We buy equipment for a group of regional fire and rescue services.
Their crews need a 7-inch FPV quadcopter to look over damaged buildings and bridges and film them for the record.

1. Volume: 400 a year. Target price: 1,200 euros each, without battery, radio, goggles or action camera.
2. It flies on our stock propellers: three blades, 188 mm across, 5 mm bore, M5 nut. Motor seats take four M3 screws on a 19 mm circle, so that our spare motors fit.
3. With propellers and antennas on, it lies in a case of 500 × 450 × 150 mm.
4. Mass at most 950 g without battery and action camera.
5. It carries our six-cell pack (22.2 V, 5.6 Ah, 5 N, XT60 socket, two 20 mm straps) and an action camera of up to 160 g on the usual three-prong M5 mount.
6. Full thrust is 20 N per rotor. With both loads it hovers for at least 15 minutes.
7. It takes our digital video set: transmitter 33.5 × 33.5 × 13 mm with four M2 on a 25.5 mm square, 12 V, 10 W; camera 20 mm across its side faces, with two M2 per side, 16 mm apart, and a 3 mm pivot socket midway between them; two removable SMA antennas. The camera tilts from level to 40° up.
8. The control link uses 868/915 MHz with two antennas. It also needs satellite position, and lights and a sounder for finding it.
9. Crews reach the electronics without tools, and a USB-C port without opening anything. Boards use the 30.5 mm hole pattern.
10. Our workshops replace arms, boards and motor bearings with hand tools and a soldering iron.
11. Dry-weather flying; storage in vehicles from −20 to +60 °C.
12. We expect a maker of light technical equipment with machining, sheet, polymer and electronics work, and outside suppliers of castings, mouldings, extrusions, springs and coatings.

---

**What full throttle does to the airframe**

I budget 824 g for the aircraft. Pack and action camera bring it to about 1.49 kg, or 14.7 N. Four rotors at 20 N lift 80 N, so everything on board feels up to 5.5 times its weight. The pack then pulls 5 × 5.5 = 27.5 N on the floor, and the action camera about 9 N on its mount. Even as a strip 180 mm long and 40 mm wide, the 3 mm floor would bear 27.5 × 180 / 4 / 60 = 21 of about 100 N/mm². Each arm carries 20 N at its tip.

**Spacing the rotors for the case**

The motors stand 232 mm apart across and 201 mm fore and aft. That leaves 201 − 188 = 13 mm between front and rear discs, and 44 mm between left and right, over the body. The discs sweep 420 mm across. The rear antennas reach past them, so the length is about 404 mm.

**Arms that are deep, not wide**

A flat arm is the simplest choice. Two upright trusses per arm weigh about 19 g. A flat bar of the same mass would be about 6 × 10.5 mm, with a second moment of 190 mm⁴. The four 3 × 3 mm chords give about 2,500 mm⁴ near the root, and the upright plates stand edge-on to the downwash. The flat arm loses.

The trusses start from one motor block and spread by 40°. One runs to the nose or tail, the other to the waist, so arm and body form a triangle. One truss shape serves all eight places, and one motor block all four, which suits the price.

The trusses are 3 mm 7075-T6 plate, laser-cut. Carbon laminate would save about 30 g, but the mass limit doesn't demand that, it costs more, and with fibres in several directions it is less stiff (about 55 against 72 GPa). At full thrust each truss takes 10 N. On the two root screws, 6.5 mm apart, that makes 10 × 103 / 6.5 = 159 N each, which a tightened M3 joint holds: at 1 N m it clamps with about 1,700 N and grips with 0.15 × 1,700 = 255 N.

**A box that is also the electronics bay**

Floor and deck are 3 mm plates, 20 mm apart, joined by four milled root blocks. Both are phenolic laminate: half the weight of aluminium, and an insulator around soldered power pads. Carbon would be stiffer but conducts. They are routed.

The battery hangs under the floor on a rubber pad. On top it would cover the satellite receiver and block the way to the boards. The price is that the aircraft lands on its pack. Rubble could pierce the cells and start a fire, so a hard skid tray must go under the pack, held by its straps. This guard is missed so far: the tray's shape needs the pack's length, width and height, which the brief doesn't give, and drop tests must set its thickness.

**Turning the propellers**

Ideal power for 20 N through a 188 mm disc is 20^1.5 / √(2 × 1.2 × 0.0278) = 346 W. I estimate 310 turns a second there. At 50 to 60 % efficiency the shaft needs 0.30 to 0.36 N m. The chosen stator gives 0.0068 N m per ampere: 0.20 N m at its rated 30 A and 0.34 at 50 A. Full thrust is therefore a burst, and it is not certain that 0.34 N m is enough. It also takes 2,300 to 2,800 W at the four shafts, or 104 to 126 A at 22.2 V even without motor losses. The battery plug is rated at 60 A and could overheat, so the flight controller holds it to 60 A, at the cost of thrust. That is 60 × 22.2 = 1,330 W. Thrust grows with power to the two-thirds, so each rotor then gives 12 to 14 N at most. Only a heating test of the plug can allow a burst above 60 A, and set its current and time.

Complete motors would be simpler to buy, but then their shaft fits are the supplier's. I buy wound stators and magnet rings and make base, bell and shaft. The shaft is 0.008 mm under size and slips through two stock 685 bearings. One screw releases the rotor, and no force passes the balls as it comes off. The bearings' outer rings slide into the base with 0.01 mm of play and a weak retaining compound, of at most 4 N/mm²; pressed in with a strong one, they would need heat to come out. Over π × 11 × 5 = 173 mm² the weak one holds a ring with up to 690 N. The M5 screw of a hand puller overcomes that cold with about 0.2 × 5 × 690 = 690 N mm, or 0.7 N m. An O-ring under the lower bearing preloads the pair with an estimated 12 N. Above that thrust the shaft's collar lifts off the upper bearing and the O-ring carries the pull. This needs a running test, as does the 0.2 mm air gap.

**Two cameras at the nose**

Two milled cheeks hold the video camera between soft urethane plates. It turns on two pins, and four M2 screws in arc slots clamp it anywhere from 5° down to 45° up. At 5.5 g the 16 g camera, with its centre about 6 mm off the pivot, makes 5 mN m. The screws sit at 8 mm radius and need 0.16 N of friction each.

The action camera's clevis bolts between the same cheeks. A mount on the canopy would load a printed shell that has to open.

**A canopy that opens by hand**

The canopy hinges on two screws in the cheeks. Two sprung buttons in the rear walls hook it down; pressing both frees it, and two sprung pins lift it past the hooks' barbs. Loose screws would be lost on site. The front propellers must first be turned aside by about 40°.

Two pegs on the canopy enter deck slots 4 mm wide and 6 mm long. Over the 171 mm from the hinge, nylon moves 171 × 0.0001 × 40 = 0.7 mm between 20 °C and either end of the storage range. The 3.6 mm pegs have 1.2 mm each way. That leaves 0.5 mm, about what sintering strays over this length (0.3 %), and the hooks have only 1 mm to each side. The slots must be lengthened and the keepers widened.

Canopy, walls, tail housing, wire guards and clips are sintered from PA12 powder. At 400 a year, fourteen different mould tools would weigh on the price, and the walls' cradles and undercuts would need slides. Only the camera plates are moulded, because they must be soft; their shape is flat and the tool is simple.

**Boards, leads and antennas**

The four-channel speed controller lies below the flight controller on silicone grommets. A deck hatch of 54 × 66 mm passes both boards, the larger being 46 × 44 mm. The video transmitter sits between two air inlets. The USB-C port looks out of the right front wall. The control receiver is taped to the deck, aft of the satellite receiver; under the deck, ten screws would keep the crews from it. Its leads go down through two slots beside it.

Three leads run from each motor along the inside of a truss under a snap-on guard. The battery leads run as a close pair from the tail's plug, and the compass sits at the front of the light board, about 100 mm from them. The control dipoles hang under the rear motors; the video antennas rise from the tail.

**Assembly and repair**

Motors and arms are built on the bench. Root blocks go on the floor, then the arms, transmitter and speed controller. The tail comes in from aft with its leads. All sixteen power leads are soldered from above before the flight controller covers them. Walls, deck, control receiver, camera cage and canopy follow.

To change an arm, the workshop lifts off the flight controller, unsolders three leads, frees the dipole on a rear arm, and removes the camera cage or the tail, which cover the crosswise truss's root screws. The tail comes off only once its two battery leads are unsoldered and its antenna leads freed. That is the cost of running the arms to the ends of the body.

**Check against the brief**

- Price at 400 a year: not costed; quotes must settle it before release. Shared trusses and motor blocks, aluminium instead of carbon, and printing without tools serve it.
- Maker: met; of the parts made to drawing, only mouldings, springs and coatings go to outside suppliers.
- Propellers and motor seats: met; M5 ends, and four M3 on 19 mm.
- Case: met; about 420 × 404 × 117 mm.
- Mass: to be weighed; the budget is 824 g, which leaves 126 g for tray and fuse.
- Pack and action camera: met for the fittings; XT60 panel plug, slots for two 20 mm straps, three-prong M5 clevis. The camera hangs more than 150 mm ahead of centre, so trimming the pack aft against it, by about 160 × 154 / 510 = 48 mm, is to be tested; the pack's length must show whether both straps still hold it.
- Thrust of 20 N per rotor: missed; the 60 A limit allows 12 to 14 N at most. The 20 N need more than 100 A through pack and plug, which the plug's heating test must first allow. They must then be tested too, with little torque in hand. For more than a burst, the buyer must be asked for packs with a stronger plug, and the stator must grow, as it must if torque falls short even in a burst.
- Hover: to be tested. At an estimated 15 A, 80 % of 5.6 Ah lasts 18 minutes; tray and fuse, if they take up all 126 g, cut that to about 16.
- Video set: met for sizes, holes and sockets; tilt −5 to +45°. Blade tips start about 68° off the lens axis, so the camera's 155° lens may show them; if its picture does, the cage must reach further forward. The transmitter's heat in the bay is to be tested.
- Control link and position: fitted. Lights and sounder: only their board is in the model yet. Range is to be tested, since the dipoles hang near aluminium arms.
- Access: met. Two buttons open the way to the flight controller and to the control and satellite receivers, and USB-C is reached from outside. The boards' 30.5 mm pattern is met.
- Repair: met for arms and boards with hand tools and soldering iron, though arms take the longest. Met for the motor bearings: a hand puller draws them cold with about 0.7 N m on its screw. Their hold in a hot motor is to be tested.
- Dry-weather flying: met; motors and vents are open, so rain is ruled out. Storage: missed so far for the canopy's fit, which needs longer slots and wider keepers; to be tested for the electronics.

Other weak spots: there is no fuse, so pulling the plug is the only isolation. A short could set the pack alight, so the positive lead needs a fuse, its rating worked out so that full thrust never blows it. This protection is missed so far: the rating follows from the burst that the plug's heating test allows, and the fuse with its terminals needs a place in the bay. The first arm resonance is estimated at 350 Hz, well above hover's 133 turns a second but close to full throttle's 310, and to the 3 × 133 = 399 beats a second of the three blades in hover, so vibration must be measured at both.

**Open points**

The model below doesn't have these yet:

- Skid tray and fuse: they hold up its release.
- Circuits and parts of the flight controller, light board and USB board: these must be designed before release too.
- Longer deck slots for the canopy's pegs and wider keepers for the hooks: also due before release.

design.py (build123d, millimetres) builds the pieces and their assembly, and ends with product, the parts list, where each made piece names the folder of its shop programs. Its other words: bodies: what moves as one, the first standing still; joins: how the copies of a body hold; joints: a tree, each at 0 in the pose drawn; after: joints that move first; holds_by: the pair that keeps a setting, or hand, or load; stops: copies that meet at the end of a range; followers: pushed along until they touch; springs: their two ends; cables: drawn only; order: each copy with the way it comes from, and how far; show: about six seconds of the product at work; carries: the load of its use; yearly: how many are made in a year; spec: the ratings, loads, sizes and flows of such a product; drives: what moves each axis; tools: tool points with their payload; balances: it walks, flies, swims or balances. Part 1 of 3:

FILE: design.py
"""Seven-inch FPV quadcopter with truss arms and a hinged canopy. x to its left, y aft, z up."""

from functools import cache
from math import atan2, cos, degrees, radians, sin, tan

from build123d import *


# ---------------------------------------------------------------- sizes: airframe
MOTOR_X, MOTOR_Y = 116, 100.5
PLATE_T = 3
TRUSS_H = 20
Z_BASE = 11.5
Z_FLOOR = Z_BASE + PLATE_T
Z_CEIL = Z_FLOOR + TRUSS_H
Z_DECK = Z_CEIL + PLATE_T
M2_CLEAR, M25_CLEAR, M3_CLEAR = 2.2, 2.7, 3.2
SINK = {2: 4.5, 2.5: 5.6, 3: 6.7}  # ISO 10642 heads
LEAD_IN = 0.3
TAPPING_PILOT, SCREW_HOLE = 1.75, 2.4  # for 2.2 mm tapping screws
TAP_DRILL, POST_THREAD = {2.5: 2.05, 3: 2.5, 5: 4.2}, 7  # posts are drilled through and tapped at both ends

# Arms: two trusses spread evenly about the arm's middle line; lengths run from the motor axis
ARM_ANGLE, ARM_SPREAD = 30, 20
TRUSS_OFF = 10.3  # motor axis to a truss's inner face
TRUSS_ROOT, TRUSS_KNEE, TRUSS_HEEL, TRUSS_TIP = -107, -99, -4.5, -0.5
HEEL_H, TIP_H = 12.3, 8
CHORD, WEB = 3, 2
WINDOW_R = 0.8  # in the window corners of trusses and bells
TRUSS_POSTS = [-96, -78, -60.5, -45.5, -30.5, -18]
TIP_SCREWS, TIP_SCREW_DROP = (-6, -13), 6
ROOT_SCREW, ROOT_SCREW_PITCH = -103.2, 6.5

# Motor block
SEAT_T, SEAT_NOSE, SEAT_RELIEF = 2.5, 10.8, 7.5
SCALLOP_R, SCALLOP_DEPTH = 8, 1  # in the nose, between the two outer screws
LUG_T, LUG_H, LUG_FROM, LUG_TO = 3.3, 9.5, -16.5, -2.3
MOTOR_PCD = 19  # the standard 4 x M3 motor face

# Root blocks at nose, tail and waist, each joining two trusses
ROOT_T, ROOT_FROM, ROOT_TO, ROOT_POST = 6, -110.5, -99.7, -107
ROOT_WINDOW, ROOT_WINDOW_R = (11, 14), 2.6
EDGING_T = 0.7  # rubber edging where the battery leads pass the tail's block

# Half outline of bottom plate, deck and canopy
KNEE, HIP, FLANK_END = (36, 43.5), (54.5, 24.5), (21, 93)
WAIST_X = 61
WAIST = [(*KNEE, 3), (*HIP, 3), (62.5, 22), (65.5, 19.5), (WAIST_X, 14, 2)]
NOSE_Y, DECK_TAIL_Y, TAIL_Y = -108, 106, 118.5
PLATE_NOSE = [(16.5, NOSE_Y)]
PLATE_TAIL = [(15.3, 114.5), (13.3, TAIL_Y)]
DECK_TAIL = [(17.5, DECK_TAIL_Y)]
CORNER_R = 1.1
STRAP_X, STRAP_W, STRAP_SLOTS = 22.5, 3, [(6, 26), (29, 51)]  # the outer four take two 20 mm battery straps
SIDE_WINDOW = [(33.5, -17), (48, 0), (33.5, 17)]
END_WINDOW = [(-9.5, 61.5), (9.5, 61.5), (0, 84)]
PAD_WINDOW = [(-10, 30), (10, 30), (0, 51)]
CENTRE_HOLE = 9
TAIL_WINDOW, TAIL_WINDOW_Y = (20, 12), 104
DECK_HATCH, DECK_HATCH_Y = (54, 66), 5  # the plugs and solder pads of both boards lie within it; freed of their leads, the boards lift out through it
DECK_NOSE_WINDOW = [(-17, -34), (-9, -81), (9, -81), (17, -34)]
PAD_T = 1.5
PAD_HALF = [(10, -56), (10, -49), (19.5, -49), (19.5, -20.5), (7, -20.5), (7, -11), (13, -11), (13, 11), (7, 11), (7, 20.5), (19.5, 20.5), (19.5, 55)]

# Side walls; lengths run from the knee
WALL_T, FACET_LENGTH, FRONT_FLANK, REAR_FLANK = 1.8, 25.8, 52, 45.5
FACET_POST, FACET_SINK = 22.5, 1.6  # the facet sinks from the knee to the post at its end
INLET, INLET_H = (12, 32), 12.5
LINTEL_T = 3.8  # a rib behind the wall, over the inlet
PEG_D, PEG_HOLE, PEG_BOSS, PEG_IN = 2.7, 3, 5, 3.6  # locating pegs
PEG_FLANK, PEG_FACET, PEG_DOWN, PEG_UP, PEG_SEAT = 41, 22.5, 1.2, 2.4, 1.5
USB_AT, USB_BOARD, USB_Z, USB_EDGE = 10.5, (18, 21), 14, 0.6
USB_SCREWS = [(-6, 11), (6, 11)]
BOARD_T = 1.6

# Canopy catches: a button in each rear wall, with its hook and spring behind it
CATCH_AT, CATCH_Z, CATCH_W, CATCH_H = 30, 11.2, 11.4, 8.5
CATCH_PROUD, CATCH_BACK, CATCH_TRAVEL, CATCH_PLAY = 1.4, 14, 2.2, 0.25
WING_W, WING_T, CRADLE_DEPTH, CRADLE_WALL = 14.4, 2.5, 16.5, 1.5
RUNNER_W, RUNNER_END = 2.3, 21  # two runners reach past the spring's post, so that a push on the ramp can't cock the catch
HOOK_W, HOOK_FRONT, HOOK_BACK, BARB_TIP, BARB_H = 6, 8.2, 11, 6.4, 5.4  # a ramp of 22 degrees
HOOK_LEAD = (2.3, 2.7)  # depth and height of a lead-in above the ramp, which centres the canopy from the side play of its hinge
KEEPER_W, KEEPER_DEPTH, KEEPER_H, KEEPER_WEB = 13, 7.8, 2, (2.5, 6)
SPRING_D, SPRING_WIRE, SPRING_COILS, SPRING_FREE, SPRING_FROM, SPRING_SEAT = 4, 0.45, 8, 14.5, 6, 0.7
SPRING_FITTED = CRADLE_DEPTH + SPRING_SEAT - SPRING_FROM

# Canopy lifters: before each catch a peg of the canopy enters the deck and presses down a sprung pin, which raises the canopy once it is freed
LIFTER_AT, LIFTER_HOLE, LIFTER_TRAVEL, LIFTER_SPARE, LIFTER_PLAY = (17.3, 5.6), 4, 2.8, 0.5, 0.3
LIFTER_SLOT = 6  # the deck's holes are long fore and aft: the hinge alone places the canopy that way, and the pegs stay free in heat and cold
LIFTER_D, LIFTER_H, LIFTER_STEM, BARREL_D = 5.6, 4, (2.6, 3), 8.6
CANOPY_PEG_D, CANOPY_PEG_L, CANOPY_PEG_TAPER, CANOPY_PAD = 3.6, 2.4, (0.5, 1.1), (7, 4)
LIFTER_WIRE, LIFTER_COILS, LIFTER_FREE, LIFTER_FITTED = 0.35, 9, 17, 11
Z_LIFTER = Z_CEIL - LIFTER_TRAVEL - LIFTER_H

# Tail housing
TAIL_FRONT, TAIL_BOX_H, TAIL_EAVE = 99, 11.5, 8.7
TAIL_SEAT = [(17.9, TAIL_FRONT), (15.8, 109.6), (10.6, TAIL_Y)]
TAIL_PLAY = 0.3  # behind the deck and under the canopy
TAIL_SCREW = (14.2, 103.5)
SOCKET_Z, SOCKET_WALL = 5.8, 3
XT60_W, XT60_H, XT60_L, XT60_FLANGE, XT60_SCREWS, XT60_PINS = 15.7, 8.2, 16, 26, 20.5, 7.2  # XT60E-M panel plug
SMA_AT, SMA_SPLAY, SMA_RISE = (7.8, 113.7, 32), 14.7, 40.5
SMA_D, SMA_HOLE, SMA_PITCH, SMA_FLATS, SMA_NUT_T, SMA_WASHER = 6.35, 6.6, 0.706, 8, 2, (9.5, 0.5)  # SMA, 1/4-36
SMA_WALL, SMA_POCKET, SMA_FLANGE_T = 3, 8.3, 2  # the socket's hexagon lies in a hexagon pocket
ANTENNA_CAP_Z, ANTENNA_CAP_R, ANTENNA_ROLL = (104.5, 115.5, 123.3), 11, 9

# Dipoles, square to the arm's middle line
DIPOLE_OUT, DIPOLE_DROP, DIPOLE_SPAN, DIPOLE_NECK = 7, 15, 146, 4
HANGER = [(-17, -2.2), (2.5, -2.2), (6.3, -6), (6.3, -17.5), (4.3, -19.5), (-0.5, -19.5), (-2.5, -17.5), (-2.5, -12.5), (-5, -9.8), (-17, -9.8)]
HANGER_T, HANGER_HOLE = 4, 5.8
CLIP_X, CLIP_FROM, CLIP_T, CLIP_DROP, CLIP_FOOT_T = (3.2, 12.2), 13, 3, 20.5, 4
CLIP_FOOT_X, CLIP_GRIP = (4.3, 10.4), 0.5  # the hole squeezes the dipole's soft neck
CLIP_NOTCH = (1.6, 2.2)

# Wire guard on each diagonal truss
GUARD_FROM, GUARD_TO, GUARD_TOP, GUARD_H, GUARD_DEPTH, GUARD_T = -81.3, -28.5, -3.4, 8.9, 4.4, 1.1
GUARD_BEVEL, GUARD_SLOTS, GUARD_SLOT, GUARD_SLOT_PITCH = 1, 4, (7, 1), (12, 3)
# Four rigid hooks, two at each chord, pass the windows and slide behind four uprights; the tooth of a tongue then drops in beside the second
GUARD_HOOK, GUARD_HOOK_T, GUARD_LAP, GUARD_SLIDE, GUARD_PLAY, GUARD_BACKING = 2.2, 1.2, 1.5, 1.8, 0.1, 0.8
TONGUE_L, TONGUE_T, TONGUE_H, TONGUE_GAP, TOOTH_L, TOOTH_H = 12, 1.6, 2, 1, 1.4, 0.8  # 1.3 % strain; the slit's far side stops it from being bent further
PHASE_D, PHASE_PITCH = 2, 2.1

# ---------------------------------------------------------------- sizes: motor, from its underside
FOOT_D, FOOT_H, BASE_HUB_D = 6, 3.6, 17
TUBE_D, STATOR_SEAT_D, TUBE_H, TUBE_BORE = 13, 15, 15.5, 9.6  # the motor's inside
BEARING_BORE, BEARING_D, BEARING_W = 5, 11, 5  # ball bearing 685
BALL_D, BALL_CIRCLE, BALL_PLAY = 1.6, 8, 0.01
BEARING_PLAY, JOURNAL_PLAY = 0.01, 0.008  # seats H7 and g5: the outer rings slide into the base, the shaft slips through the inner rings, and the bell pulls off by hand
O_RING_CORD, O_RING_SQUEEZE = 1, 0.15  # a soft ring under the lower bearing preloads the pair with about 12 N
BEARING_Z = (3, TUBE_H - BEARING_W)
STATOR_D, STATOR_H, STATOR_Z, SLOTS, POLES = 28, 6.5, 7.3, 12, 14
AIR_GAP, MAGNET_T, MAGNET_SPACE, RING_D, RING_Z, RING_H = 0.2, 0.8, 2, 32, 6.8, 7.5  # the steel behind the magnets carries their flux
GLUE_GAP, LEAD_OUT = 0.04, (-13, 2.2)
BELL_Z, BELL_LIP_D, BELL_D, BELL_BELLY, BELL_RIM_D, BELL_RIM_Z = 5, 33.6, 34.4, 10.5, 32, 19
BELL_ROOM_D, BELL_WEB_Z, BELL_HUB_D, BELL_HUB_Z, BELL_TOP = 30, 17.5, 13, 20.6, 21.5
BELL_WINDOWS = 6
BELL_WINDOW = [(8.2, 0), (20, -14.4), (20, 14.4)]  # the spokes between these form a six-pointed star
BELL_SLIT, BELL_NOTCH, BELL_NOTCH_Z = [(6.8, -2.9), (14.4, 0), (6.8, 2.9)], (14.8, 1.6), 18.2
COLLAR_D, SHAFT_SEAT_D, SHAFT_PRESS, SHAFT_TOP, SHAFT_THREAD, SHAFT_TAP, SHAFT_DRILLED = 6.8, 5.5, 0.03, 36.5, 10.5, 6.5, 8
PROP_HUB_D, PROP_HUB_H, PROP_BORE = 15, 6.3, 5  # the standard M5 propeller seat
PROP_TURNS = (0, 0, -3, 3)
# radius, leading edge, trailing edge, height of the chord's middle, rise across it, thickness
BLADE = [(5, 4.8, -4, 3.2, 4, 1.8), (15, 7.1, -5.6, 3.3, 5.2, 1.7), (25, 8.8, -5.8, 3.6, 5.9, 1.5), (35, 9.9, -5.2, 4, 5.7, 1.4), (47, 10.3, -3.7, 4.4, 4.9, 1.2),
         (60, 10.2, -1.8, 4.6, 3.5, 1.1), (75, 9.9, 0.7, 4.6, 2.1, 0.9), (88, 9.5, 2.6, 4.5, 1.4, 0.7), (92, 8.2, 3.3, 4.3, 1, 0.6), (94, 5.2, 3.6, 4, 0.3, 0.4)]

# ---------------------------------------------------------------- sizes: camera cage, aft and up from the camera's pivot
CAMERA_Y, CAMERA_Z, CAMERA_TILT, CAMERA_RANGE = -138, Z_CEIL, 15, (-5, 45)  # the view is clear to -45, but clevis and cheek windows end the travel at -5
CAMERA_W, CAMERA_SCREW_R = 20, 8  # the camera's standard faces: two M2 a side, 16 apart
CHEEK_X, CHEEK_T, CHEEK_BOSS_T, CHEEK_POST_T = 14.5, 1.8, 4.2, 5
CHEEK = [(-11, 11.6), (28.5, 16.6, 3), (28.5, 8), (29, 5), (29, 0, 1), (37.5, 0, 0.5), (37.5, -TRUSS_H, 0.5), (29, -TRUSS_H, 1), (29, -23, 0.5),
         (-3.2, -24.3), (-10.3, -15.8), (-9.8, -2), (-12.5, 0.5), (-12.5, 10)]
CHEEK_BOSS = [(15, 20), (15, 11.5), (25, 3.5), (25, -26), (40, -26), (40, 20)]
CHEEK_POST, CHEEK_SCREW = 30.5, 33.8
CHEEK_WINDOWS = [[(-7, 1), (9, 3), (9.5, 8), (4, 10.8), (-4, 10.8), (-7, 9)], [(-7.9, -3), (-7.9, -8), (-5, -11), (1.8, -11), (5.5, -2)]]
CHEEK_OPENING = [(9.5, -19.7), (24.5, -19.7), (28.6, -15.5), (28.6, -8), (27, -6), (24.5, -6)]
CHEEK_SLOTS = [((-9.8, 2), (-9.8, 8.7), 2.1), ((7, -14.5), (21.5, -4.2), 2.6), ((16.3, -1.5), (16.3, 2.2), 4), ((15.3, 6.7), (17.5, 6.7), 2.1)]
CHEEK_GROOVE, GROOVE_W, GROOVE_DEPTH = [(22.8, -2), (22.8, 4), (19.5, 10)], 1.6, 0.6
HINGE_AT = (25.3, 13)
MOUNT = [(-8.5, -9), (-5, -11.5), (4, -11.5), (14, -4.5), (14, 7), (9, 11.5), (-8.5, 11)]
MOUNT_PAD, PIVOT_D, PIVOT_L = 1.2, 3, 1.5  # the pivot pin, and its socket in the camera
MOUNT_GRIP, MOUNT_SQUEEZE = 0.2, 0.15  # the soft mounts are so much too large all round their pads, and too thick between camera and cheek
BAR_AT, BAR_SECTION, BAR_SCREWS, BAR_THREAD, BAR_DRILLED = (-4.8, -18), (5, 12.5), 7.5, 5.5, 7
CLEVIS_DIP, CLEVIS_REACH = 40, 14
PRONG_T, PRONG_GAP, PRONG_R, PRONG_BORE, PRONG_ROOT = 3, 3.2, 7.5, 5.2, 4.5  # the standard three-prong action camera mount
CLEVIS_BOSS_D, CLEVIS_BOSS_H = 11, 1.8

# ---------------------------------------------------------------- sizes: canopy, up from the deck
SHELL_T, RELIEF = 1.6, 0.8
CANOPY_TAIL_Y, CANOPY_OPENS = 110, 103.3
CANOPY_NOSE, CANOPY_TAIL = (19.3, NOSE_Y), (16.4, CANOPY_TAIL_Y)
CANOPY_WAIST = [FLANK_END, KNEE, HIP, (58.5, 22.3), (WAIST_X, 17.5)]
ROOF_AT, ROOF_SLOPE, SHOULDER_Z, EAVE_Z = (-62, 19.6), 7.3, 5.5, 1.8


def roof(y):
    """Height of the flat nose roof."""
    return ROOF_AT[1] + (y - ROOF_AT[0]) * tan(radians(ROOF_SLOPE))


# y, half width at the shoulder, half width and height of the roof
HUMP = [(-110, 18.7, 12.7, roof(-110)), (-32, 30.3, 19.2, roof(-32)), (-15, 30.7, 20.3, 24.2), (30, 30.3, 19.8, 23.8), (43.5, 28.4, 18.3, 22.2), (112, 16, 10.3, 8.7)]
# y, half width at the eave and at the shoulder
WING = [(-95, 20.4, 18), (-43.5, 36, 28.6), (-19, WAIST_X, 30.6), (19, WAIST_X, 30.4), (43.5, 36, 28.4), (95, 20.4, 17)]
WING_ROOM = 50
BROW = [(7, -125.5), (9, -123.5), (9.3, -117), (10.1, -114.5), (10.1, -106)]
BROW_T, HINGE_HOLE, HINGE_DEPTH = 2, 3.25, 6.5
# The brow is the open canopy's stop: its underside, the solid nose behind it and the rims along the eaves carry a hand's push
BROW_UNDERSIDE = [(-115, 3.5), (-122.5, 7.9), (-124.2, 7.9)]
NOSE_SOLID_Y, NOSE_CHANNEL, RIM_W, RIM_H, RIM_END_Y = -93.5, (9, -102), 5, 3.5, -48
BROW_RIBS = [(-4.5, -121, -108), (0, -123, -113.5), (4.5, -121, -108)]
EYE = [(2.6, -20.3), (3.4, -20.3), (8.7, 11), (12.4, 20.6), (4.8, 13.3)]  # along the roof
EYE_SKIN, LENS_T, LENS_LAP, LENS_PLAY = 0.9, 1.5, 1.2, 0.4
BUMPS, BUMP_PITCH, BUMP_Y, BUMP_W, BUMP_H = 5, 8.1, (-32.5, -23.5), 2.4, 1.2
GILLS, GILL_W = [((-85.3, 14.5), (-75, 12.5), (-65.3, 8.4)), ((-77, 15.5), (-64, 13.4), (-51.8, 8.6)), ((-69.7, 16.5), (-53.5, 14.4), (-38, 8.7))], 1.1
WING_RIBS, RIB_W = [((28.8, -55), (37.5, -34), (51, -15.2)), ((29.7, -43.8), (36.5, -28.5), (46, -14.6)), ((31.3, -33), (35.5, -23), (41, -14))], 1.4
STEPS, STEP_FIRST, STEP_PITCH, STEP_L, STEP_H = 7, 43.5, 9.15, 5.5, 1.5
RAIL_PLAN, RAIL_W = [(19.9, 29), (11.8, 99.5), (11.4, 114.5)], 1.8
RAIL_SIDE = [(29, 23.5), (36, 25.1), (99.5, 13.4), (112, 15.2), (CANOPY_TAIL_Y, 9), (CANOPY_TAIL_Y, 6), (29, 6)]
VENT_FRAME = [(37.3, 7), (85.5, 6.5), (85.5, 12.8), (37.8, 21)]
VENT_RIM, VENTS, VENT_FIRST, VENT_PITCH, VENT_L = 1.2, 7, 39, 6.8, 4.2
TAIL_SLOTS, TAIL_SLOT_PITCH, TAIL_SLOT, TAIL_SLOT_R, TAIL_SLOT_Z = 5, 5, (3.6, 5.6), 1.6, 4.5
LIGHT_BOARD, LIGHT_BOARD_MID, LIGHT_SCREWS, LIGHT_BOSS_D, LIGHT_BOSS_H = (24, 64), 2, [(-8.5, -26), (8.5, -26), (0, 18)], 5, 5

# ---------------------------------------------------------------- sizes: electronics
STACK_PITCH, STACK_HOLE = 30.5, 4  # the standard board stack
NUT_H, GROMMET_D, GROMMET_H, GROMMET_LIP = 2.4, 6, 6.5, 1.7
Z_ESC = Z_FLOOR + NUT_H + GROMMET_LIP
Z_STACK_TOP = Z_FLOOR + NUT_H + 2 * GROMMET_H
Z_FC = Z_STACK_TOP - GROMMET_LIP - BOARD_T
ESC_SIZE, ESC_PADS, ESC_PAD_X, ESC_INLET = (46, 44), (2.5, 6.5, 10.5), 21, (6.5, 20.5)
FC_SIZE = 42
FC_SOCKETS = {"motors": (-5.3, -1), "video": (6.2, -1), "gps": (-5, 1), "receiver": (6, 1)}  # x, and the front or rear edge
FC_USB_Y, FC_LIGHT_Y, SOCKET_H = 4, -3.5, 1.5
VIDEO_Y, VIDEO_SIZE, VIDEO_H, VIDEO_PITCH, VIDEO_FOOT = -65.3, 33.5, 13, 25.5, 1.5
CAPACITOR_D, CAPACITOR_L, CAPACITOR_LEGS, CAPACITOR_PITCH, CAPACITOR_Y, CAPACITOR_Z = 12.5, 25, 2, 5, 31, 27.8
SADDLE, SADDLE_Y = (14.4, 5, 12), 54  # aft of the battery strap
BATTERY_LEAD_D, BATTERY_LEAD_PITCH, Z_BATTERY_LEADS = 4.4, 4.5, 19.2  # the pair lies close together under the capacitor
RECEIVER, RECEIVER_Y = (22, 18, 3.5), 77.2  # on the deck, its socket aft
RECEIVER_SLOT, RECEIVER_SLOT_AT = (7.5, 4.5), (14.3, 81.5)  # in the deck, for its harness and the dipoles' leads
GPS, GPS_Y, GPS_FLOOR, GPS_SCREW_X, GPS_BOSS_H = 22, 55, 1.5, 15, 8


# ---------------------------------------------------------------- helpers
LOW = (Align.CENTER, Align.CENTER, Align.MIN)
SIDE = Plane.YZ  # sketches drawn aft and up, extruded across
CUT = Mode.SUBTRACT


def outline(points, radius=0):
    """A polygon with round corners; a third number is that corner's own radius."""
    with BuildSketch() as shape:
        area = sum(a[0] * b[1] - a[1] * b[0] for a, b in zip(points, points[1:] + points[:1]))
        Polygon(*[p[:2] for p in (points if area > 0 else points[::-1])], align=None)
        for x, y, *own in points:
            if r := own[0] if own else radius:
                fillet(shape.vertices().sort_by_distance((x, y, 0))[0], r)
    return shape.sketch


def grown(shape, amount, kind=Kind.INTERSECTION):
    with BuildSketch() as result:
        add(shape)
        offset(amount=amount, kind=kind)
    return result.sketch


def stroke(points, width, curved=False):
    """A round-ended band along a polyline, or along the arc through three points."""
    with BuildSketch() as band:
        if curved:
            SlotArc(Edge.make_three_point_arc(*points), width)
        else:
            for a, b in zip(points, points[1:]):
                SlotCenterPoint((Vector(a) + Vector(b)) / 2, b, width)
    return band.sketch


def both_sides(half):
    return half + [(-x, *rest) for x, *rest in half[::-1]]


def fore(points):
    return [(x, -y, *rest) for x, y, *rest in points]


def polar(radius, angle):
    return radius * cos(radians(angle)), radius * sin(radians(angle))


def prism(shape, start, end, plane=Plane.XY, mode=Mode.ADD):
    """Extrudes a sketch between two heights over a plane."""
    return extrude(plane.offset(start) * shape, amount=end - start, dir=plane.z_dir, mode=mode)


def block(xs, ys, zs, plane=Plane.XY, mode=Mode.ADD, radius=0):
    return prism(outline([(xs[0], ys[0]), (xs[1], ys[0]), (xs[1], ys[1]), (xs[0], ys[1])], radius), *zs, plane, mode)


def rod(d, start, end, at=((0, 0),), plane=Plane.XY, mode=Mode.ADD):
    with BuildSketch() as discs:
        with Locations(*at):
            Circle(d / 2)
    return prism(discs.sketch, start, end, plane, mode)


def post_hole(d, start, end, at, plane=Plane.XY):
    rod(TAP_DRILL[d], start, end, at, plane, CUT)
    for z in (start, end - POST_THREAD):
        rod(d, z, z + POST_THREAD, at, plane, CUT)


def hexagon(flats):
    return outline([polar(flats / 2 / cos(radians(30)), 60 * k) for k in range(6)])


def turned(profile, mode=Mode.ADD):
    """Revolves (radius, height) points about z."""
    return revolve(Plane.XZ * outline(profile), Axis.Z, mode=mode)


def span(width):
    return -width / 2, width / 2


def square(pitch, y=0):
    return [(sx * pitch / 2, y + sy * pitch / 2) for sx in (-1, 1) for sy in (-1, 1)]


# ---------------------------------------------------------------- places
ARMS = {"front left": (1, -1), "front right": (-1, -1), "rear right": (-1, 1), "rear left": (1, 1)}
MOTOR_SCREWS = [polar(MOTOR_PCD / 2, a) for a in (45, 135, 225, 315)]
FLANK_ANGLE = degrees(atan2(FLANK_END[1] - KNEE[1], FLANK_END[0] - KNEE[0]))
FACET_ANGLE = degrees(atan2(KNEE[1] - HIP[1], KNEE[0] - HIP[0]))
FLANK = Plane(Rot(0, 0, FLANK_ANGLE))  # from the knee: x along the wall, y inward
FACET = Plane(Rot(0, 0, FACET_ANGLE))
PEGS = [tuple(FLANK.from_local_coords((PEG_FLANK, PEG_IN)))[:2], tuple(FACET.from_local_coords((-PEG_FACET, PEG_IN)))[:2]]
ROOF = Plane(Pos(0, *ROOF_AT) * Rot(ROOF_SLOPE, 0, 0))
HINGE_Y, HINGE_Z = CAMERA_Y + HINGE_AT[0], CAMERA_Z + HINGE_AT[1]
CAGE = Pos(0, CAMERA_Y, CAMERA_Z)
CLEVIS = CAGE * Pos(0, *BAR_AT) * Rot(CLEVIS_DIP, 0, 0)
CAMERA = CAGE * Rot(-CAMERA_TILT, 0, 0)
LIGHT = Pos(0, 0, Z_DECK) * ROOF.location * Pos(0, 0, -SHELL_T - LIGHT_BOSS_H - BOARD_T)


def arm(sx, sy):
    """On the motor seat, x outward along the arm's middle line."""
    return Pos(sx * MOTOR_X, sy * MOTOR_Y, Z_CEIL) * Rot(0, 0, degrees(atan2(sy * sin(radians(ARM_ANGLE)), sx * cos(radians(ARM_ANGLE)))))


def leg(side):
    """Within an arm: x along the truss on that side."""
    return Rot(0, 0, -side * ARM_SPREAD)


def on_leg(side, along, off, z=0):
    return (leg(side) * Pos(along, side * off, z)).position


def root_point(side, along, off):
    """A point by the rear left crosswise (1) or diagonal (-1) truss."""
    return (arm(1, 1) * Pos(on_leg(side, along, off))).position


def knee(sx, sy):
    return Pos(sx * KNEE[0], sy * KNEE[1], Z_FLOOR)


def catch_place(sx):
    """On the outside of a rear wall, level with the catch's underside; y inward."""
    x, y, _ = (knee(1, 1) * FLANK.location * Pos(CATCH_AT, 0)).position
    return Pos(sx * x, y, Z_FLOOR + CATCH_Z) * Rot(0, 0, sx * FLANK_ANGLE)


def lifter_place(sx):
    """On the axis of a lifter."""
    x, y, _ = (knee(1, 1) * FLANK.location * Pos(*LIFTER_AT)).position
    return Pos(sx * x, y)


def antenna_place(sx):
    """On the antenna's seat, z along the antenna."""
    return Pos(sx * SMA_AT[0], *SMA_AT[1:]) * Rot(0, 0, -sx * SMA_SPLAY) * Rot(SMA_RISE - 90, 0, 0)


END_ROOT, WAIST_ROOT = root_point(1, ROOT_FROM, TRUSS_OFF), root_point(-1, ROOT_FROM, TRUSS_OFF)
POSTS = [(sx * p.X, sy * p.Y) for p in (root_point(side, ROOT_POST, TRUSS_OFF - ROOT_T / 2) for side in (1, -1)) for sx, sy in ARMS.values()]
CHEEK_POSTS = [(sx * (CHEEK_X - CHEEK_POST_T / 2), CAMERA_Y + CHEEK_SCREW) for sx in (1, -1)]
PEG_HOLES = [(sx * (KNEE[0] + x), sy * (KNEE[1] + y)) for x, y in PEGS for sx, sy in ARMS.values()]
TAIL_SCREWS = both_sides([TAIL_SCREW])
LIFTERS = [tuple(lifter_place(sx).position)[:2] for sx in (1, -1)]
GPS_SCREWS = both_sides([(GPS_SCREW_X, GPS_Y)])
USB = knee(-1, -1) * Rot(0, 0, 180) * FACET.location * Pos(-USB_AT, USB_EDGE, USB_Z)
HANGER_EYE = ((DIPOLE_OUT - (TRUSS_OFF + PLATE_T + HANGER_T / 2) * sin(radians(ARM_SPREAD))) / cos(radians(ARM_SPREAD)), -DIPOLE_DROP)


# ---------------------------------------------------------------- arms
def truss_depth(x):
    return TRUSS_H + (HEEL_H - TRUSS_H) * (x - TRUSS_KNEE) / (TRUSS_HEEL - TRUSS_KNEE)


TRUSS_HOLES = [(x, -TIP_SCREW_DROP) for x in TIP_SCREWS] + [(ROOT_SCREW, -TRUSS_H / 2 + dz) for dz in span(ROOT_SCREW_PITCH)]


def make_truss():
    with BuildPart() as truss:
        prism(outline([(TRUSS_ROOT, 0), (TRUSS_ROOT, -TRUSS_H), (TRUSS_KNEE, -TRUSS_H), (TRUSS_HEEL, -HEEL_H), (TRUSS_TIP, -TIP_H), (TRUSS_TIP, 0)], 0.5), 0, PLATE_T)
        top = [(x, WEB / 2 - CHORD) for x in TRUSS_POSTS]
        low = [(x, CHORD - WEB / 2 - truss_depth(x)) for x in TRUSS_POSTS]
        for bay in range(len(TRUSS_POSTS) - 1):
            a, b = (low, top) if bay % 2 else (top, low)
            for nodes in ([a[bay], a[bay + 1], b[bay + 1]], [a[bay], b[bay], b[bay + 1]]):
                prism(grown(grown(outline(nodes), -WEB / 2 - WINDOW_R), WINDOW_R, Kind.ARC), 0, PLATE_T, mode=CUT)
        with Locations(*TRUSS_HOLES):
            Hole(M3_CLEAR / 2)
    return truss.part


def make_motor_block():
    """The motor's seat, with a lug under each side for a truss."""
    half = [on_leg(1, LUG_FROM, TRUSS_OFF - LUG_T), on_leg(1, LUG_FROM, TRUSS_OFF), on_leg(1, 0, TRUSS_OFF)]
    half = [(p.X, p.Y, r) for p, r in zip(half, (0, 0, 3))] + [(SEAT_NOSE, half[-1].Y, 2.5)]
    with BuildPart() as seat:
        prism(outline(half + fore(half[::-1])), -SEAT_T, 0)
        for side in (1, -1):
            block((LUG_FROM, LUG_TO), (side * (TRUSS_OFF - LUG_T), side * TRUSS_OFF), (-LUG_H, -SEAT_T), Plane(leg(side)))
            rod(3, TRUSS_OFF - LUG_T, TRUSS_OFF, [(-side * x, -TIP_SCREW_DROP) for x in TIP_SCREWS], Plane(leg(side) * Rot(0, 0, 90 + 90 * side) * Rot(90, 0, 0)), CUT)
        rod(M3_CLEAR, -SEAT_T, 0, MOTOR_SCREWS, mode=CUT)
        rod(SEAT_RELIEF, -SEAT_T, 0, mode=CUT)
        rod(2 * SCALLOP_R, -SEAT_T, 0, [(SEAT_NOSE + SCALLOP_R - SCALLOP_DEPTH, 0)], mode=CUT)
    return seat.part


def root_wing(lean, gap, sx):
    """On a root block's face for one truss, y outward."""
    return Pos(sx * gap, 0) * Rot(0, 0, sx * lean)


def root_block(lean, gap):
    """A bridge between two wings that lean outward; the trusses bolt to the wings, the plates to their ends."""
    wing, length = root_wing(lean, gap, 1), ROOT_TO - ROOT_FROM
    corners = [(0, -ROOT_T, 3), (length, -ROOT_T, 1.5), (length, 0, 0.5), (0, 0, 5.2)]
    with BuildPart() as bridge:
        prism(outline(both_sides([(*tuple((wing * Pos(x, y)).position)[:2], r) for x, y, r in corners])), 0, TRUSS_H)
        block(span(ROOT_WINDOW[0]), [TRUSS_H / 2 + z for z in span(ROOT_WINDOW[1])], (-1, ROOT_T), Plane.XZ, CUT, ROOT_WINDOW_R)
        for sx in (1, -1):
            face = root_wing(lean, gap, sx)
            rod(3, 0, ROOT_T, [(sx * (ROOT_SCREW - ROOT_FROM), TRUSS_H / 2 + z) for z in span(ROOT_SCREW_PITCH)], Plane(face * Rot(90, 0, 0)), CUT)
            post_hole(3, 0, TRUSS_H, [(sx * (ROOT_POST - ROOT_FROM), -ROOT_T / 2)], Plane(face))
    return bridge.part


END_BLOCK = (ARM_ANGLE - ARM_SPREAD, END_ROOT.X)
WAIST_BLOCK = (90 - ARM_ANGLE - ARM_SPREAD, WAIST_ROOT.Y)


def make_end_block():
    return root_block(*END_BLOCK)


def make_waist_block():
    return root_block(*WAIST_BLOCK)


@cache
def make_wire_guard_a():
    """A channel for the three phase leads; y = 0 is the truss's inner face."""
    low = GUARD_TOP - GUARD_H
    with BuildPart() as guard:
        block((GUARD_FROM, GUARD_TO), (0, GUARD_DEPTH), (low, GUARD_TOP))
        chamfer(guard.edges().filter_by(Axis.X).group_by(Axis.Y)[-1], GUARD_BEVEL)
        block((GUARD_FROM, GUARD_TO), (0, GUARD_DEPTH - GUARD_T), (low + GUARD_T, GUARD_TOP - GUARD_T), mode=CUT)
        with BuildSketch() as slots:
            with Locations(((GUARD_FROM + GUARD_TO) / 2, GUARD_TOP - GUARD_H / 2)), GridLocations(*GUARD_SLOT_PITCH, GUARD_SLOTS, 2):
                SlotOverall(*GUARD_SLOT)
        prism(slots.sketch, -GUARD_DEPTH, 0, Plane.XZ, CUT)
        face, back = -PLATE_T - GUARD_PLAY, -PLATE_T - GUARD_PLAY - GUARD_HOOK_T
        for k, post in enumerate(TRUSS_POSTS[1:5]):
            x1 = post - WEB / 2 - GUARD_PLAY
            x0, corner = x1 - GUARD_HOOK, x1 - WINDOW_R
            if k % 2:  # rests on the lower chord
                heel, toe, foot = (CHORD - truss_depth(x) for x in (x0, corner, x1))
                shank = [(x0, heel), (corner, toe), (x1, foot + WINDOW_R), (x1, foot + GUARD_HOOK), (x0, foot + GUARD_HOOK)]
                nose, backing = (foot + GUARD_PLAY, foot + GUARD_HOOK), (min(heel, low), max(foot + GUARD_HOOK, low + GUARD_T))
            else:  # lies under the upper chord
                head = -CHORD - GUARD_PLAY
                shank = [(x0, head), (corner, head), (x1, head - WINDOW_R), (x1, head - GUARD_HOOK), (x0, head - GUARD_HOOK)]
                nose = backing = (head - GUARD_HOOK, head)
            block((x0, x1), (0, GUARD_BACKING), backing)
            prism(outline(shank), 0, -face, Plane.XZ)
            prism(outline([(x0, face), (x1 + GUARD_LAP - 0.5, face), (x1 + GUARD_LAP, face - LEAD_IN), (x1 + GUARD_LAP, back), (x0, back)]), *nose)
        tip, flange = TRUSS_POSTS[2] + WEB / 2 + GUARD_PLAY, (low, low + GUARD_T)
        block((tip, tip + TONGUE_L + TONGUE_H), (0, TONGUE_T), (flange[1] - TONGUE_H, flange[1]))
        block((tip - TONGUE_GAP, tip), (0, TONGUE_T), flange, mode=CUT)
        block((tip - TONGUE_GAP, tip + TONGUE_L), (TONGUE_T, TONGUE_T + TONGUE_GAP), flange, mode=CUT)
        prism(outline([(tip, 0), (tip, -TOOTH_H), (tip + TOOTH_L - 0.5, -TOOTH_H), (tip + TOOTH_L, 0)]), *flange)
    return guard.part


def mirrored(part, plane=Plane.YZ):
    with BuildPart() as other:
        mirror(part, about=plane)
    return other.part


def make_wire_guard_b():
    return mirrored(make_wire_guard_a(), Plane.XZ)


def make_dipole_hanger():
    with BuildPart() as hanger:
        prism(outline(HANGER, CORNER_R), 0, HANGER_T)
        with Locations(*TRUSS_HOLES[:2]):
            Hole(M3_CLEAR / 2)
        with Locations(HANGER_EYE):
            Hole(HANGER_HOLE / 2)
    return hanger.part


@cache
def make_left_dipole_clip():
    """Hangs from an outer motor screw and grips the dipole's neck."""
    (x0, x1), screw, top = CLIP_X, MOTOR_SCREWS[3], -SEAT_T
    with BuildPart() as clip:
        plate = [(x0, top), (x1 - 2.5, top), (x1, top - 3), (x1, 2.5 - CLIP_DROP), (x1 - 2.5, -CLIP_DROP), (x0 + 2, -CLIP_DROP), (x0, 2.5 - CLIP_DROP)]
        prism(outline(plate, 0.8), CLIP_FROM, CLIP_FROM + CLIP_T, Plane.XZ)
        block(CLIP_FOOT_X, (-CLIP_FROM - 1, screw[1]), (top - CLIP_FOOT_T, top))  # the foot
        rod(7, top - CLIP_FOOT_T, top, [screw])
        rod(3.4, top - CLIP_FOOT_T, top, [screw], mode=CUT)
        rod(DIPOLE_NECK - CLIP_GRIP, CLIP_FROM, CLIP_FROM + CLIP_T, [(DIPOLE_OUT, -DIPOLE_DROP)], Plane.XZ, CUT)
        prism(stroke([(DIPOLE_OUT, -CLIP_DROP - 1), (DIPOLE_OUT, CLIP_NOTCH[1] - CLIP_NOTCH[0] / 2 - CLIP_DROP)], CLIP_NOTCH[0]), CLIP_FROM, CLIP_FROM + CLIP_T, Plane.XZ, CUT)
    return clip.part


def make_right_dipole_clip():
    return mirrored(make_left_dipole_clip(), Plane.XZ)


# ---------------------------------------------------------------- body
def plate_outline(tail):
    flank = [(*FLANK_END, 3)]
    return outline(both_sides(PLATE_NOSE + fore(flank + WAIST) + WAIST[::-1] + flank + tail), CORNER_R)


BASE_SCREWS = {3: POSTS + square(STACK_PITCH), 2.5: CHEEK_POSTS, 2: square(VIDEO_PITCH, VIDEO_Y) + TAIL_SCREWS}
DECK_SCREWS = {3: POSTS, 2.5: CHEEK_POSTS}
CLEAR = {2: M2_CLEAR, 2.5: M25_CLEAR, 3: M3_CLEAR}


def make_bottom_plate():
    with BuildPart() as plate:
        prism(plate_outline(PLATE_TAIL), 0, PLATE_T)
        with BuildSketch() as windows:
            for half_turn in (0, 180):
                for points in (SIDE_WINDOW, END_WINDOW, PAD_WINDOW):
                    add(outline(points, CORNER_R), rotation=half_turn)
            for sx, sy in ARMS.values():
                for y0, y1 in STRAP_SLOTS:
                    with Locations((sx * STRAP_X, sy * (y0 + y1) / 2)):
                        RectangleRounded(STRAP_W, y1 - y0, CORNER_R)
            with Locations((0, TAIL_WINDOW_Y)):
                RectangleRounded(*TAIL_WINDOW, CORNER_R)
            Circle(CENTRE_HOLE / 2)
        extrude(windows.sketch, amount=PLATE_T, mode=CUT)
        for d, places in BASE_SCREWS.items():
            with Locations(*[Pos(*p) * Rot(180, 0, 0) for p in places]):
                CounterSinkHole(CLEAR[d] / 2, SINK[d] / 2, counter_sink_angle=90)
        rod(PEG_HOLE, PLATE_T - PEG_SEAT, PLATE_T, PEG_HOLES, mode=CUT)
    return plate.part


def make_deck():
    with BuildPart() as deck:
        prism(plate_outline(DECK_TAIL), 0, PLATE_T)
        with BuildSketch() as windows:
            with Locations((0, DECK_HATCH_Y)):
                RectangleRounded(*DECK_HATCH, 4)
            add(outline(DECK_NOSE_WINDOW, 4))
            for half_turn in (0, 180):
                add(outline(SIDE_WINDOW, CORNER_R), rotation=half_turn)
            with Locations(*LIFTERS):
                SlotOverall(LIFTER_SLOT, LIFTER_HOLE, rotation=90)
            with Locations(*both_sides([RECEIVER_SLOT_AT])):
                SlotOverall(*RECEIVER_SLOT, rotation=90)
        extrude(windows.sketch, amount=PLATE_T, mode=CUT)
        for sx in (1, -1):
            slot = Plane(Pos(0, 0, -Z_FLOOR - CATCH_Z) * catch_place(sx))
            block(span(HOOK_W + 1.4), (BARB_TIP - 0.6, HOOK_BACK + CATCH_TRAVEL + 0.6), (0, PLATE_T), slot, CUT, CORNER_R)
        for d, places in DECK_SCREWS.items():
            with Locations(*[(*p, PLATE_T) for p in places]):
                CounterSinkHole(CLEAR[d] / 2, SINK[d] / 2, counter_sink_angle=90)
        rod(PEG_HOLE, 0, PLATE_T, PEG_HOLES, mode=CUT)
        rod(SCREW_HOLE, 0, PLATE_T, GPS_SCREWS, mode=CUT)
    return deck.part


def make_battery_pad():
    with BuildPart() as pad:
        prism(outline(both_sides(PAD_HALF), 1), 0, PAD_T)
        for points in (PAD_WINDOW, fore(PAD_WINDOW)):
            prism(outline(points, CORNER_R), 0, PAD_T, mode=CUT)
        Hole(CENTRE_HOLE / 2)
    return pad.part


@cache
def side_wall(length):
    """A wall from the knee along the flank and along the waist facet, pegged into both plates."""
    mitre = WALL_T * tan(radians(FACET_ANGLE - FLANK_ANGLE) / 2)
    corners = [(FLANK, length, 0), (FLANK, 0, 0), (FACET, FACET_SINK - FACET_POST, FACET_SINK), (FACET, -FACET_POST, 0), (FACET, -FACET_LENGTH, 0),
               (FACET, -FACET_LENGTH, WALL_T), (FACET, -FACET_POST, FACET_SINK + WALL_T), (FLANK, -mitre, WALL_T), (FLANK, length, WALL_T)]
    with BuildPart() as wall:
        prism(outline([tuple(plane.from_local_coords((x, y)))[:2] for plane, x, y in corners]), 0, TRUSS_H)
        rod(PEG_BOSS, 0, TRUSS_H, PEGS)
        rod(PEG_D, -PEG_DOWN, TRUSS_H + PEG_UP, PEGS)
        chamfer([edge for z in (0, -1) for edge in wall.edges().group_by(Axis.Z)[z]], 0.4)
    return wall.part


@cache
def front_wall():
    with BuildPart() as wall:
        add(side_wall(FRONT_FLANK))
        block(INLET, (-1, WALL_T + 1), (0, INLET_H), FLANK, CUT)
        block((0, PEG_FLANK), (1, LINTEL_T), (INLET_H, TRUSS_H), FLANK)
    return wall.part


def make_front_left_wall():
    return mirrored(front_wall(), Plane.XZ)


def make_front_right_wall():
    """With the slot and the two posts of the USB board."""
    usb = Plane(Rot(0, 0, 180) * FACET.location * Pos(-USB_AT, USB_EDGE))
    with BuildPart() as wall:
        add(front_wall(), rotation=(0, 0, 180))
        block(span(USB_BOARD[0] + 0.6), (-2, 2 + FACET_SINK), (USB_Z, TRUSS_H), usb, CUT)
        for x, y in USB_SCREWS:
            block((x - 1, x + 1), (FACET_SINK - USB_EDGE, y), (USB_Z - 6.5, USB_Z), usb)
        rod(PEG_BOSS, USB_Z - 6.5, USB_Z, USB_SCREWS, usb)
        rod(TAPPING_PILOT, USB_Z - 6.5, USB_Z, USB_SCREWS, usb, CUT)
    return wall.part

@cache
def make_rear_left_wall():
    """With the cradle in which the catch slides, and the barrel of the lifter."""
    cradle = Plane(FLANK.location * Pos(CATCH_AT, 0, CATCH_Z))
    top, floor = TRUSS_H - CATCH_Z, -CATCH_PLAY
    track, post, track_end = CATCH_W + 2 * CATCH_PLAY, CATCH_W - 2 * (RUNNER_W + CATCH_PLAY), RUNNER_END + CATCH_TRAVEL
    lifter = Z_LIFTER - Z_FLOOR
    with BuildPart() as wall:
        add(side_wall(REAR_FLANK))
        block(span(WING_W + 2 * CATCH_PLAY + 2 * CRADLE_WALL), (WALL_T, CRADLE_DEPTH + SPRING_SEAT + CRADLE_WALL), (floor - CRADLE_WALL, top), cradle)
        block(span(track), (CRADLE_DEPTH, track_end), (floor - CRADLE_WALL, floor), cradle)
        block(span(track), (-1, track_end), (floor, top), cradle, CUT)
        block(span(post), (CRADLE_DEPTH, RUNNER_END), (floor, top), cradle)
        block(span(WING_W + 2 * CATCH_PLAY), (WALL_T, WALL_T + WING_T + CATCH_TRAVEL), (floor, top), cradle, CUT)
        block(span(SPRING_D + 0.4), (CRADLE_DEPTH, CRADLE_DEPTH + SPRING_SEAT), ((CATCH_H - SPRING_D) / 2 - 0.3, top), cradle, CUT)
        rod(BARREL_D, 0, TRUSS_H, [LIFTER_AT], FLANK)
        block((LIFTER_AT[0] - BARREL_D / 4, LIFTER_AT[0] + BARREL_D / 2 + 0.5), (1, LIFTER_AT[1]), (0, TRUSS_H), FLANK)
        rod(LIFTER_D + 2 * LIFTER_PLAY, lifter - LIFTER_SPARE, TRUSS_H, [LIFTER_AT], FLANK, CUT)
        rod(SPRING_D + 2 * LIFTER_PLAY, lifter - LIFTER_FITTED, TRUSS_H, [LIFTER_AT], FLANK, CUT)
        rod(LIFTER_STEM[0], 0, TRUSS_H, [LIFTER_AT], FLANK, CUT)  # lets the powder out
    return wall.part


def make_rear_right_wall():
    return mirrored(make_rear_left_wall())


def make_catch():
    """A push button with a hook that rises through the deck; its slope lets the canopy click shut."""
    barb = Z_DECK + KEEPER_H + CATCH_PLAY - Z_FLOOR - CATCH_Z
    ramp = (HOOK_FRONT + 0.2, barb + BARB_H)
    tip = (ramp[0] + HOOK_LEAD[0], ramp[1] + HOOK_LEAD[1])
    hook = [(HOOK_FRONT, CATCH_H), (HOOK_BACK, CATCH_H), (HOOK_BACK, tip[1]), tip, ramp, (BARB_TIP, barb + 0.5), (BARB_TIP, barb), (HOOK_FRONT, barb)]
    with BuildPart() as catch:
        block(span(CATCH_W), (-CATCH_PROUD, RUNNER_END), (0, CATCH_H))
        chamfer(catch.faces().sort_by(Axis.Y)[0].edges(), 0.5)
        block(span(CATCH_W - 2 * RUNNER_W), (CATCH_BACK, RUNNER_END), (0, CATCH_H), mode=CUT)
        block(span(WING_W), (WALL_T, WALL_T + WING_T), (0, CATCH_H))
        prism(outline(hook), *span(HOOK_W), SIDE)
        rod(SPRING_D + 0.6, -CATCH_BACK, -SPRING_FROM, [(0, CATCH_H / 2)], Plane.XZ, CUT)
    return catch.part


def coil(wire, length):
    with BuildPart() as spring:
        Cylinder(SPRING_D / 2, length, align=LOW)
        Hole(SPRING_D / 2 - wire)
    return spring.part


def make_catch_spring():
    return coil(SPRING_WIRE, SPRING_FITTED)


def make_lifter():
    """A stem for the spring, a collar that stops under the deck, and a nose that pushes on the canopy's peg."""
    stem, r, nose, top = LIFTER_STEM[0] / 2, LIFTER_D / 2, LIFTER_HOLE / 2 - LIFTER_PLAY, Z_DECK - CANOPY_PEG_L - Z_LIFTER
    with BuildPart() as lifter:
        turned([(0, -LIFTER_STEM[1]), (stem - LEAD_IN, -LIFTER_STEM[1]), (stem, LEAD_IN - LIFTER_STEM[1]), (stem, 0), (r - LEAD_IN, 0), (r, LEAD_IN), (r, LIFTER_H),
                (nose, LIFTER_H), (nose, top - LEAD_IN), (nose - LEAD_IN, top), (0, top)])
    return lifter.part


def make_lifter_spring():
    return coil(LIFTER_WIRE, LIFTER_FITTED)


def xt60_face(more=0):
    """The keyed outline of the plug's shroud."""
    w, h = XT60_W / 2 + more, XT60_H / 2 + more
    return outline([(w, -h), (w, h), (2.6 - w, h), (-w, h - 2.6), (-w, 2.6 - h), (2.6 - w, -h)], 0.6)


def make_tail_housing():
    """Holds the battery plug in its rear face and the two antenna connectors in its sloping seats."""
    own = Pos(0, -TAIL_Y, -Z_FLOOR)
    plan = lambda half: outline(both_sides([(x, y - TAIL_Y) for x, y in half]))
    seats = [Plane(own * antenna_place(sx)) for sx in (1, -1)]
    front, flange = TAIL_FRONT - TAIL_Y, XT60_FLANGE / 2 + 0.3
    with BuildPart() as tail:
        prism(plan([(19.3, TAIL_FRONT)] + PLATE_TAIL), 0, TAIL_BOX_H)
        prism(outline([(-9, TAIL_BOX_H), (0, TAIL_EAVE), (0, TAIL_BOX_H)]), -20, 20, SIDE, CUT)
        prism(plan(TAIL_SEAT), TAIL_EAVE - 1, TRUSS_H + PLATE_T - TAIL_PLAY)
        block((-30, 30), (front, DECK_TAIL_Y + TAIL_PLAY - TAIL_Y), (TRUSS_H, TRUSS_H + PLATE_T), mode=CUT)  # the deck holds this step down
        for seat in seats:
            block((-30, 30), (-30, 30), (0, 20), seat, CUT)
        # the room behind the plug and the connectors
        prism(outline([(-flange, 0), (flange, 0), (flange, SOCKET_Z + 1.5), (9.5, SOCKET_Z + XT60_H / 2 + 0.3), (-9.5, SOCKET_Z + XT60_H / 2 + 0.3), (-flange, SOCKET_Z + 1.5)]), SOCKET_WALL, 11, Plane.XZ, CUT)
        prism(outline([(front, 0), (-7, 0), (-7, 12), (-11, TRUSS_H - 2), (front, TRUSS_H - 2)]), -10.5, 10.5, SIDE, CUT)
        for seat in seats:
            rod(SMA_HOLE, -SMA_WALL, 0, plane=seat, mode=CUT)
            prism(hexagon(SMA_POCKET), -14, -SMA_WALL, seat, CUT)
        prism(xt60_face(0.25), 0, SOCKET_WALL, Plane.XZ.shift_origin((0, 0, SOCKET_Z)), CUT)
        rod(M25_CLEAR, 0, SOCKET_WALL, [(x, SOCKET_Z) for x in span(XT60_SCREWS)], Plane.XZ, CUT)
        rod(3, 0, 6, [(x, y - TAIL_Y) for x, y in TAIL_SCREWS], mode=CUT)
    return tail.part


def make_capacitor_saddle():
    """The battery leads lie in its fork, and the capacitor over them."""
    w, l, h = SADDLE
    fork, bed = BATTERY_LEAD_PITCH + BATTERY_LEAD_D + 0.3, Z_BATTERY_LEADS - Z_FLOOR - BATTERY_LEAD_D / 2 - 0.1
    with BuildPart() as saddle:
        block(span(w), span(l), (0, h), radius=1)
        block(span(fork), (bed, 2 * h), span(l), Plane.XZ, CUT, 2)
        rod(CAPACITOR_D + GLUE_GAP, *span(l), [(0, CAPACITOR_Z - Z_FLOOR)], Plane.XZ, CUT)
    return saddle.part


def make_gps_cradle():
    pocket = GPS + 0.5
    screws = both_sides([(GPS_SCREW_X, 0)])
    with BuildPart() as cradle:
        block(span(pocket + 3), span(pocket + 3), (0, 5), radius=2)
        rod(5.5, 0, GPS_BOSS_H, screws)
        block(span(pocket), span(pocket), (GPS_FLOOR, 5), mode=CUT)
        block(span(10), (-pocket, 0), (GPS_FLOOR, 5), mode=CUT)
        rod(TAPPING_PILOT, 0, GPS_BOSS_H, screws, mode=CUT)
    return cradle.part


# ---------------------------------------------------------------- canopy
CANOPY_PLAN = both_sides([CANOPY_NOSE] + fore(CANOPY_WAIST) + CANOPY_WAIST[::-1] + [CANOPY_TAIL])


def across(y, half):
    return Plane.XZ.offset(-y) * outline(both_sides(half))


@cache
def canopy_body(more=0):
    """Hump and wings, trimmed to the plan; more grows or shrinks it all round."""
    hump = [across(y, [(low + (low - top) * (SHOULDER_Z + 1) / (z - SHOULDER_Z) + 1.2 * more, -1), (top + 0.55 * more, z + more)]) for y, low, top, z in HUMP]
    wing = [across(y, [(eave + 3, -2), (eave + 3, EAVE_Z + more - 0.4), (eave, EAVE_Z + more), (low - 1, SHOULDER_Z + 0.2 + more)]) for y, eave, low in WING]
    plan = outline(CANOPY_PLAN)
    with BuildPart() as body:
        loft(hump, ruled=True)
        loft(wing, ruled=True)
        prism(grown(plan, more) if more else plan, 0, 30, mode=Mode.INTERSECT)
    return body.part


def rear_roof(y):
    (y0, *_, z0), (y1, *_, z1) = HUMP[-2:]
    return z0 + (z1 - z0) * (y - y0) / (y1 - y0)


@cache
def canopy_relief():
    """Wing ribs and vent frames: their outlines, cut down to a skin that stands proud of the shell."""
    with BuildPart() as relief:
        for sx in (1, -1):
            for rib in WING_RIBS:
                prism(stroke([(sx * x, y) for x, y in rib], RIB_W, curved=True), 1, SHOULDER_Z + 1.2)
        prism(outline(VENT_FRAME, 1), -35, 35, SIDE)
        add(canopy_body(RELIEF), mode=Mode.INTERSECT)
    return relief.part


def canopy_ridges():
    """The stepped rear roof between two rails that end in fins."""
    with BuildPart() as steps:
        for k in range(STEPS):
            y = STEP_FIRST + k * STEP_PITCH
            front, top = y - STEP_L, rear_roof(y) + STEP_H
            toe = [(front, top), (front, rear_roof(front) - 1)] if k == 0 else [(front, rear_roof(front) - 0.1), (front, rear_roof(front) - 1)]
            prism(outline([(y, rear_roof(y) - 1), (y, top)] + toe), -20, 20, SIDE)
        prism(outline(both_sides([(x - RAIL_W / 2, y) for x, y in RAIL_PLAN])), 0, 30, mode=Mode.INTERSECT)
    with BuildPart() as rails:
        for sx in (1, -1):
            prism(outline([(sx * x, y) for x, y in RAIL_PLAN] + [(sx * (x - RAIL_W), y) for x, y in RAIL_PLAN[::-1]]), 0, 30)
        prism(outline(RAIL_SIDE), -25, 25, SIDE, Mode.INTERSECT)
    return [steps.part, rails.part]


def canopy_brow():
    """The tongue between the camera cheeks: it turns on the ends of the two hinge screws, and its tip stops on the deck's nose."""
    tip, root, half = BROW[0][1], BROW[-1][1], BROW[-1][0]
    side = [(tip, roof(tip) - BROW_T), (tip, roof(tip) - 1.2), (tip + 1.5, roof(tip + 1.5)), (root, roof(root)), (root, RIM_H), *BROW_UNDERSIDE]
    with BuildPart() as brow:
        prism(outline(side), -half, half, SIDE)
        prism(outline(both_sides(BROW)), 0, 20, mode=Mode.INTERSECT)
        for x in (-half, half - HINGE_DEPTH):
            rod(HINGE_HOLE, x, x + HINGE_DEPTH, [(HINGE_Y, HINGE_Z - Z_DECK)], SIDE, CUT)
    return brow.part


def canopy_room():
    """The hollow, less the rims, the solid nose, the keepers of the two catches and the pads of the two pegs."""
    with BuildPart() as rims:
        block(span(2 * WING_ROOM), (NOSE_Y - 5, RIM_END_Y), (0, RIM_H))
        prism(grown(outline(CANOPY_PLAN), -RIM_W), 0, RIM_H, mode=CUT)
        block(span(2 * (CANOPY_NOSE[0] - RIM_W)), (NOSE_Y - 5, NOSE_Y + RIM_W + 1), (0, RIM_H), mode=CUT)
    with BuildPart() as room:
        add(canopy_body(-SHELL_T))
        block(span(2 * WING_ROOM), (-120, 120), (0, 30), mode=Mode.INTERSECT)
        extrude(room.faces().sort_by(Axis.Y)[0], amount=3)  # air enters under the nose
        add(rims.part, mode=CUT)
        block(span(2 * WING_ROOM), (NOSE_Y - 5, NOSE_SOLID_Y), (RIM_H, 30), mode=CUT)
        block(span(NOSE_CHANNEL[0]), (NOSE_CHANNEL[1], NOSE_SOLID_Y), (0, roof(NOSE_CHANNEL[1]) - SHELL_T))  # for the lights' plug and its six wires
        for sx in (1, -1):
            keeper = Plane(Pos(0, 0, -Z_FLOOR - CATCH_Z) * catch_place(sx))
            block(span(KEEPER_W), (0, KEEPER_DEPTH), (0, KEEPER_H), keeper, CUT)
            for x in (-KEEPER_W / 2, KEEPER_W / 2 - KEEPER_WEB[0]):
                block((x, x + KEEPER_WEB[0]), (0, KEEPER_DEPTH), (0, KEEPER_WEB[1]), keeper, CUT)
            pad = sx * (LIFTER_AT[0] - CATCH_AT)
            block(sorted((pad - sx * CANOPY_PAD[0] / 2, -sx * (KEEPER_W / 2 - 1))), (0, LIFTER_AT[1] + CANOPY_PAD[0] / 2), (0, CANOPY_PAD[1]), keeper, CUT)
    return room.part


def canopy_peg():
    r, (less, length) = CANOPY_PEG_D / 2, CANOPY_PEG_TAPER
    with BuildPart() as peg:
        turned([(0, -CANOPY_PEG_L), (r - less, -CANOPY_PEG_L), (r, length - CANOPY_PEG_L), (r, 1), (0, 1)])
    return peg.part
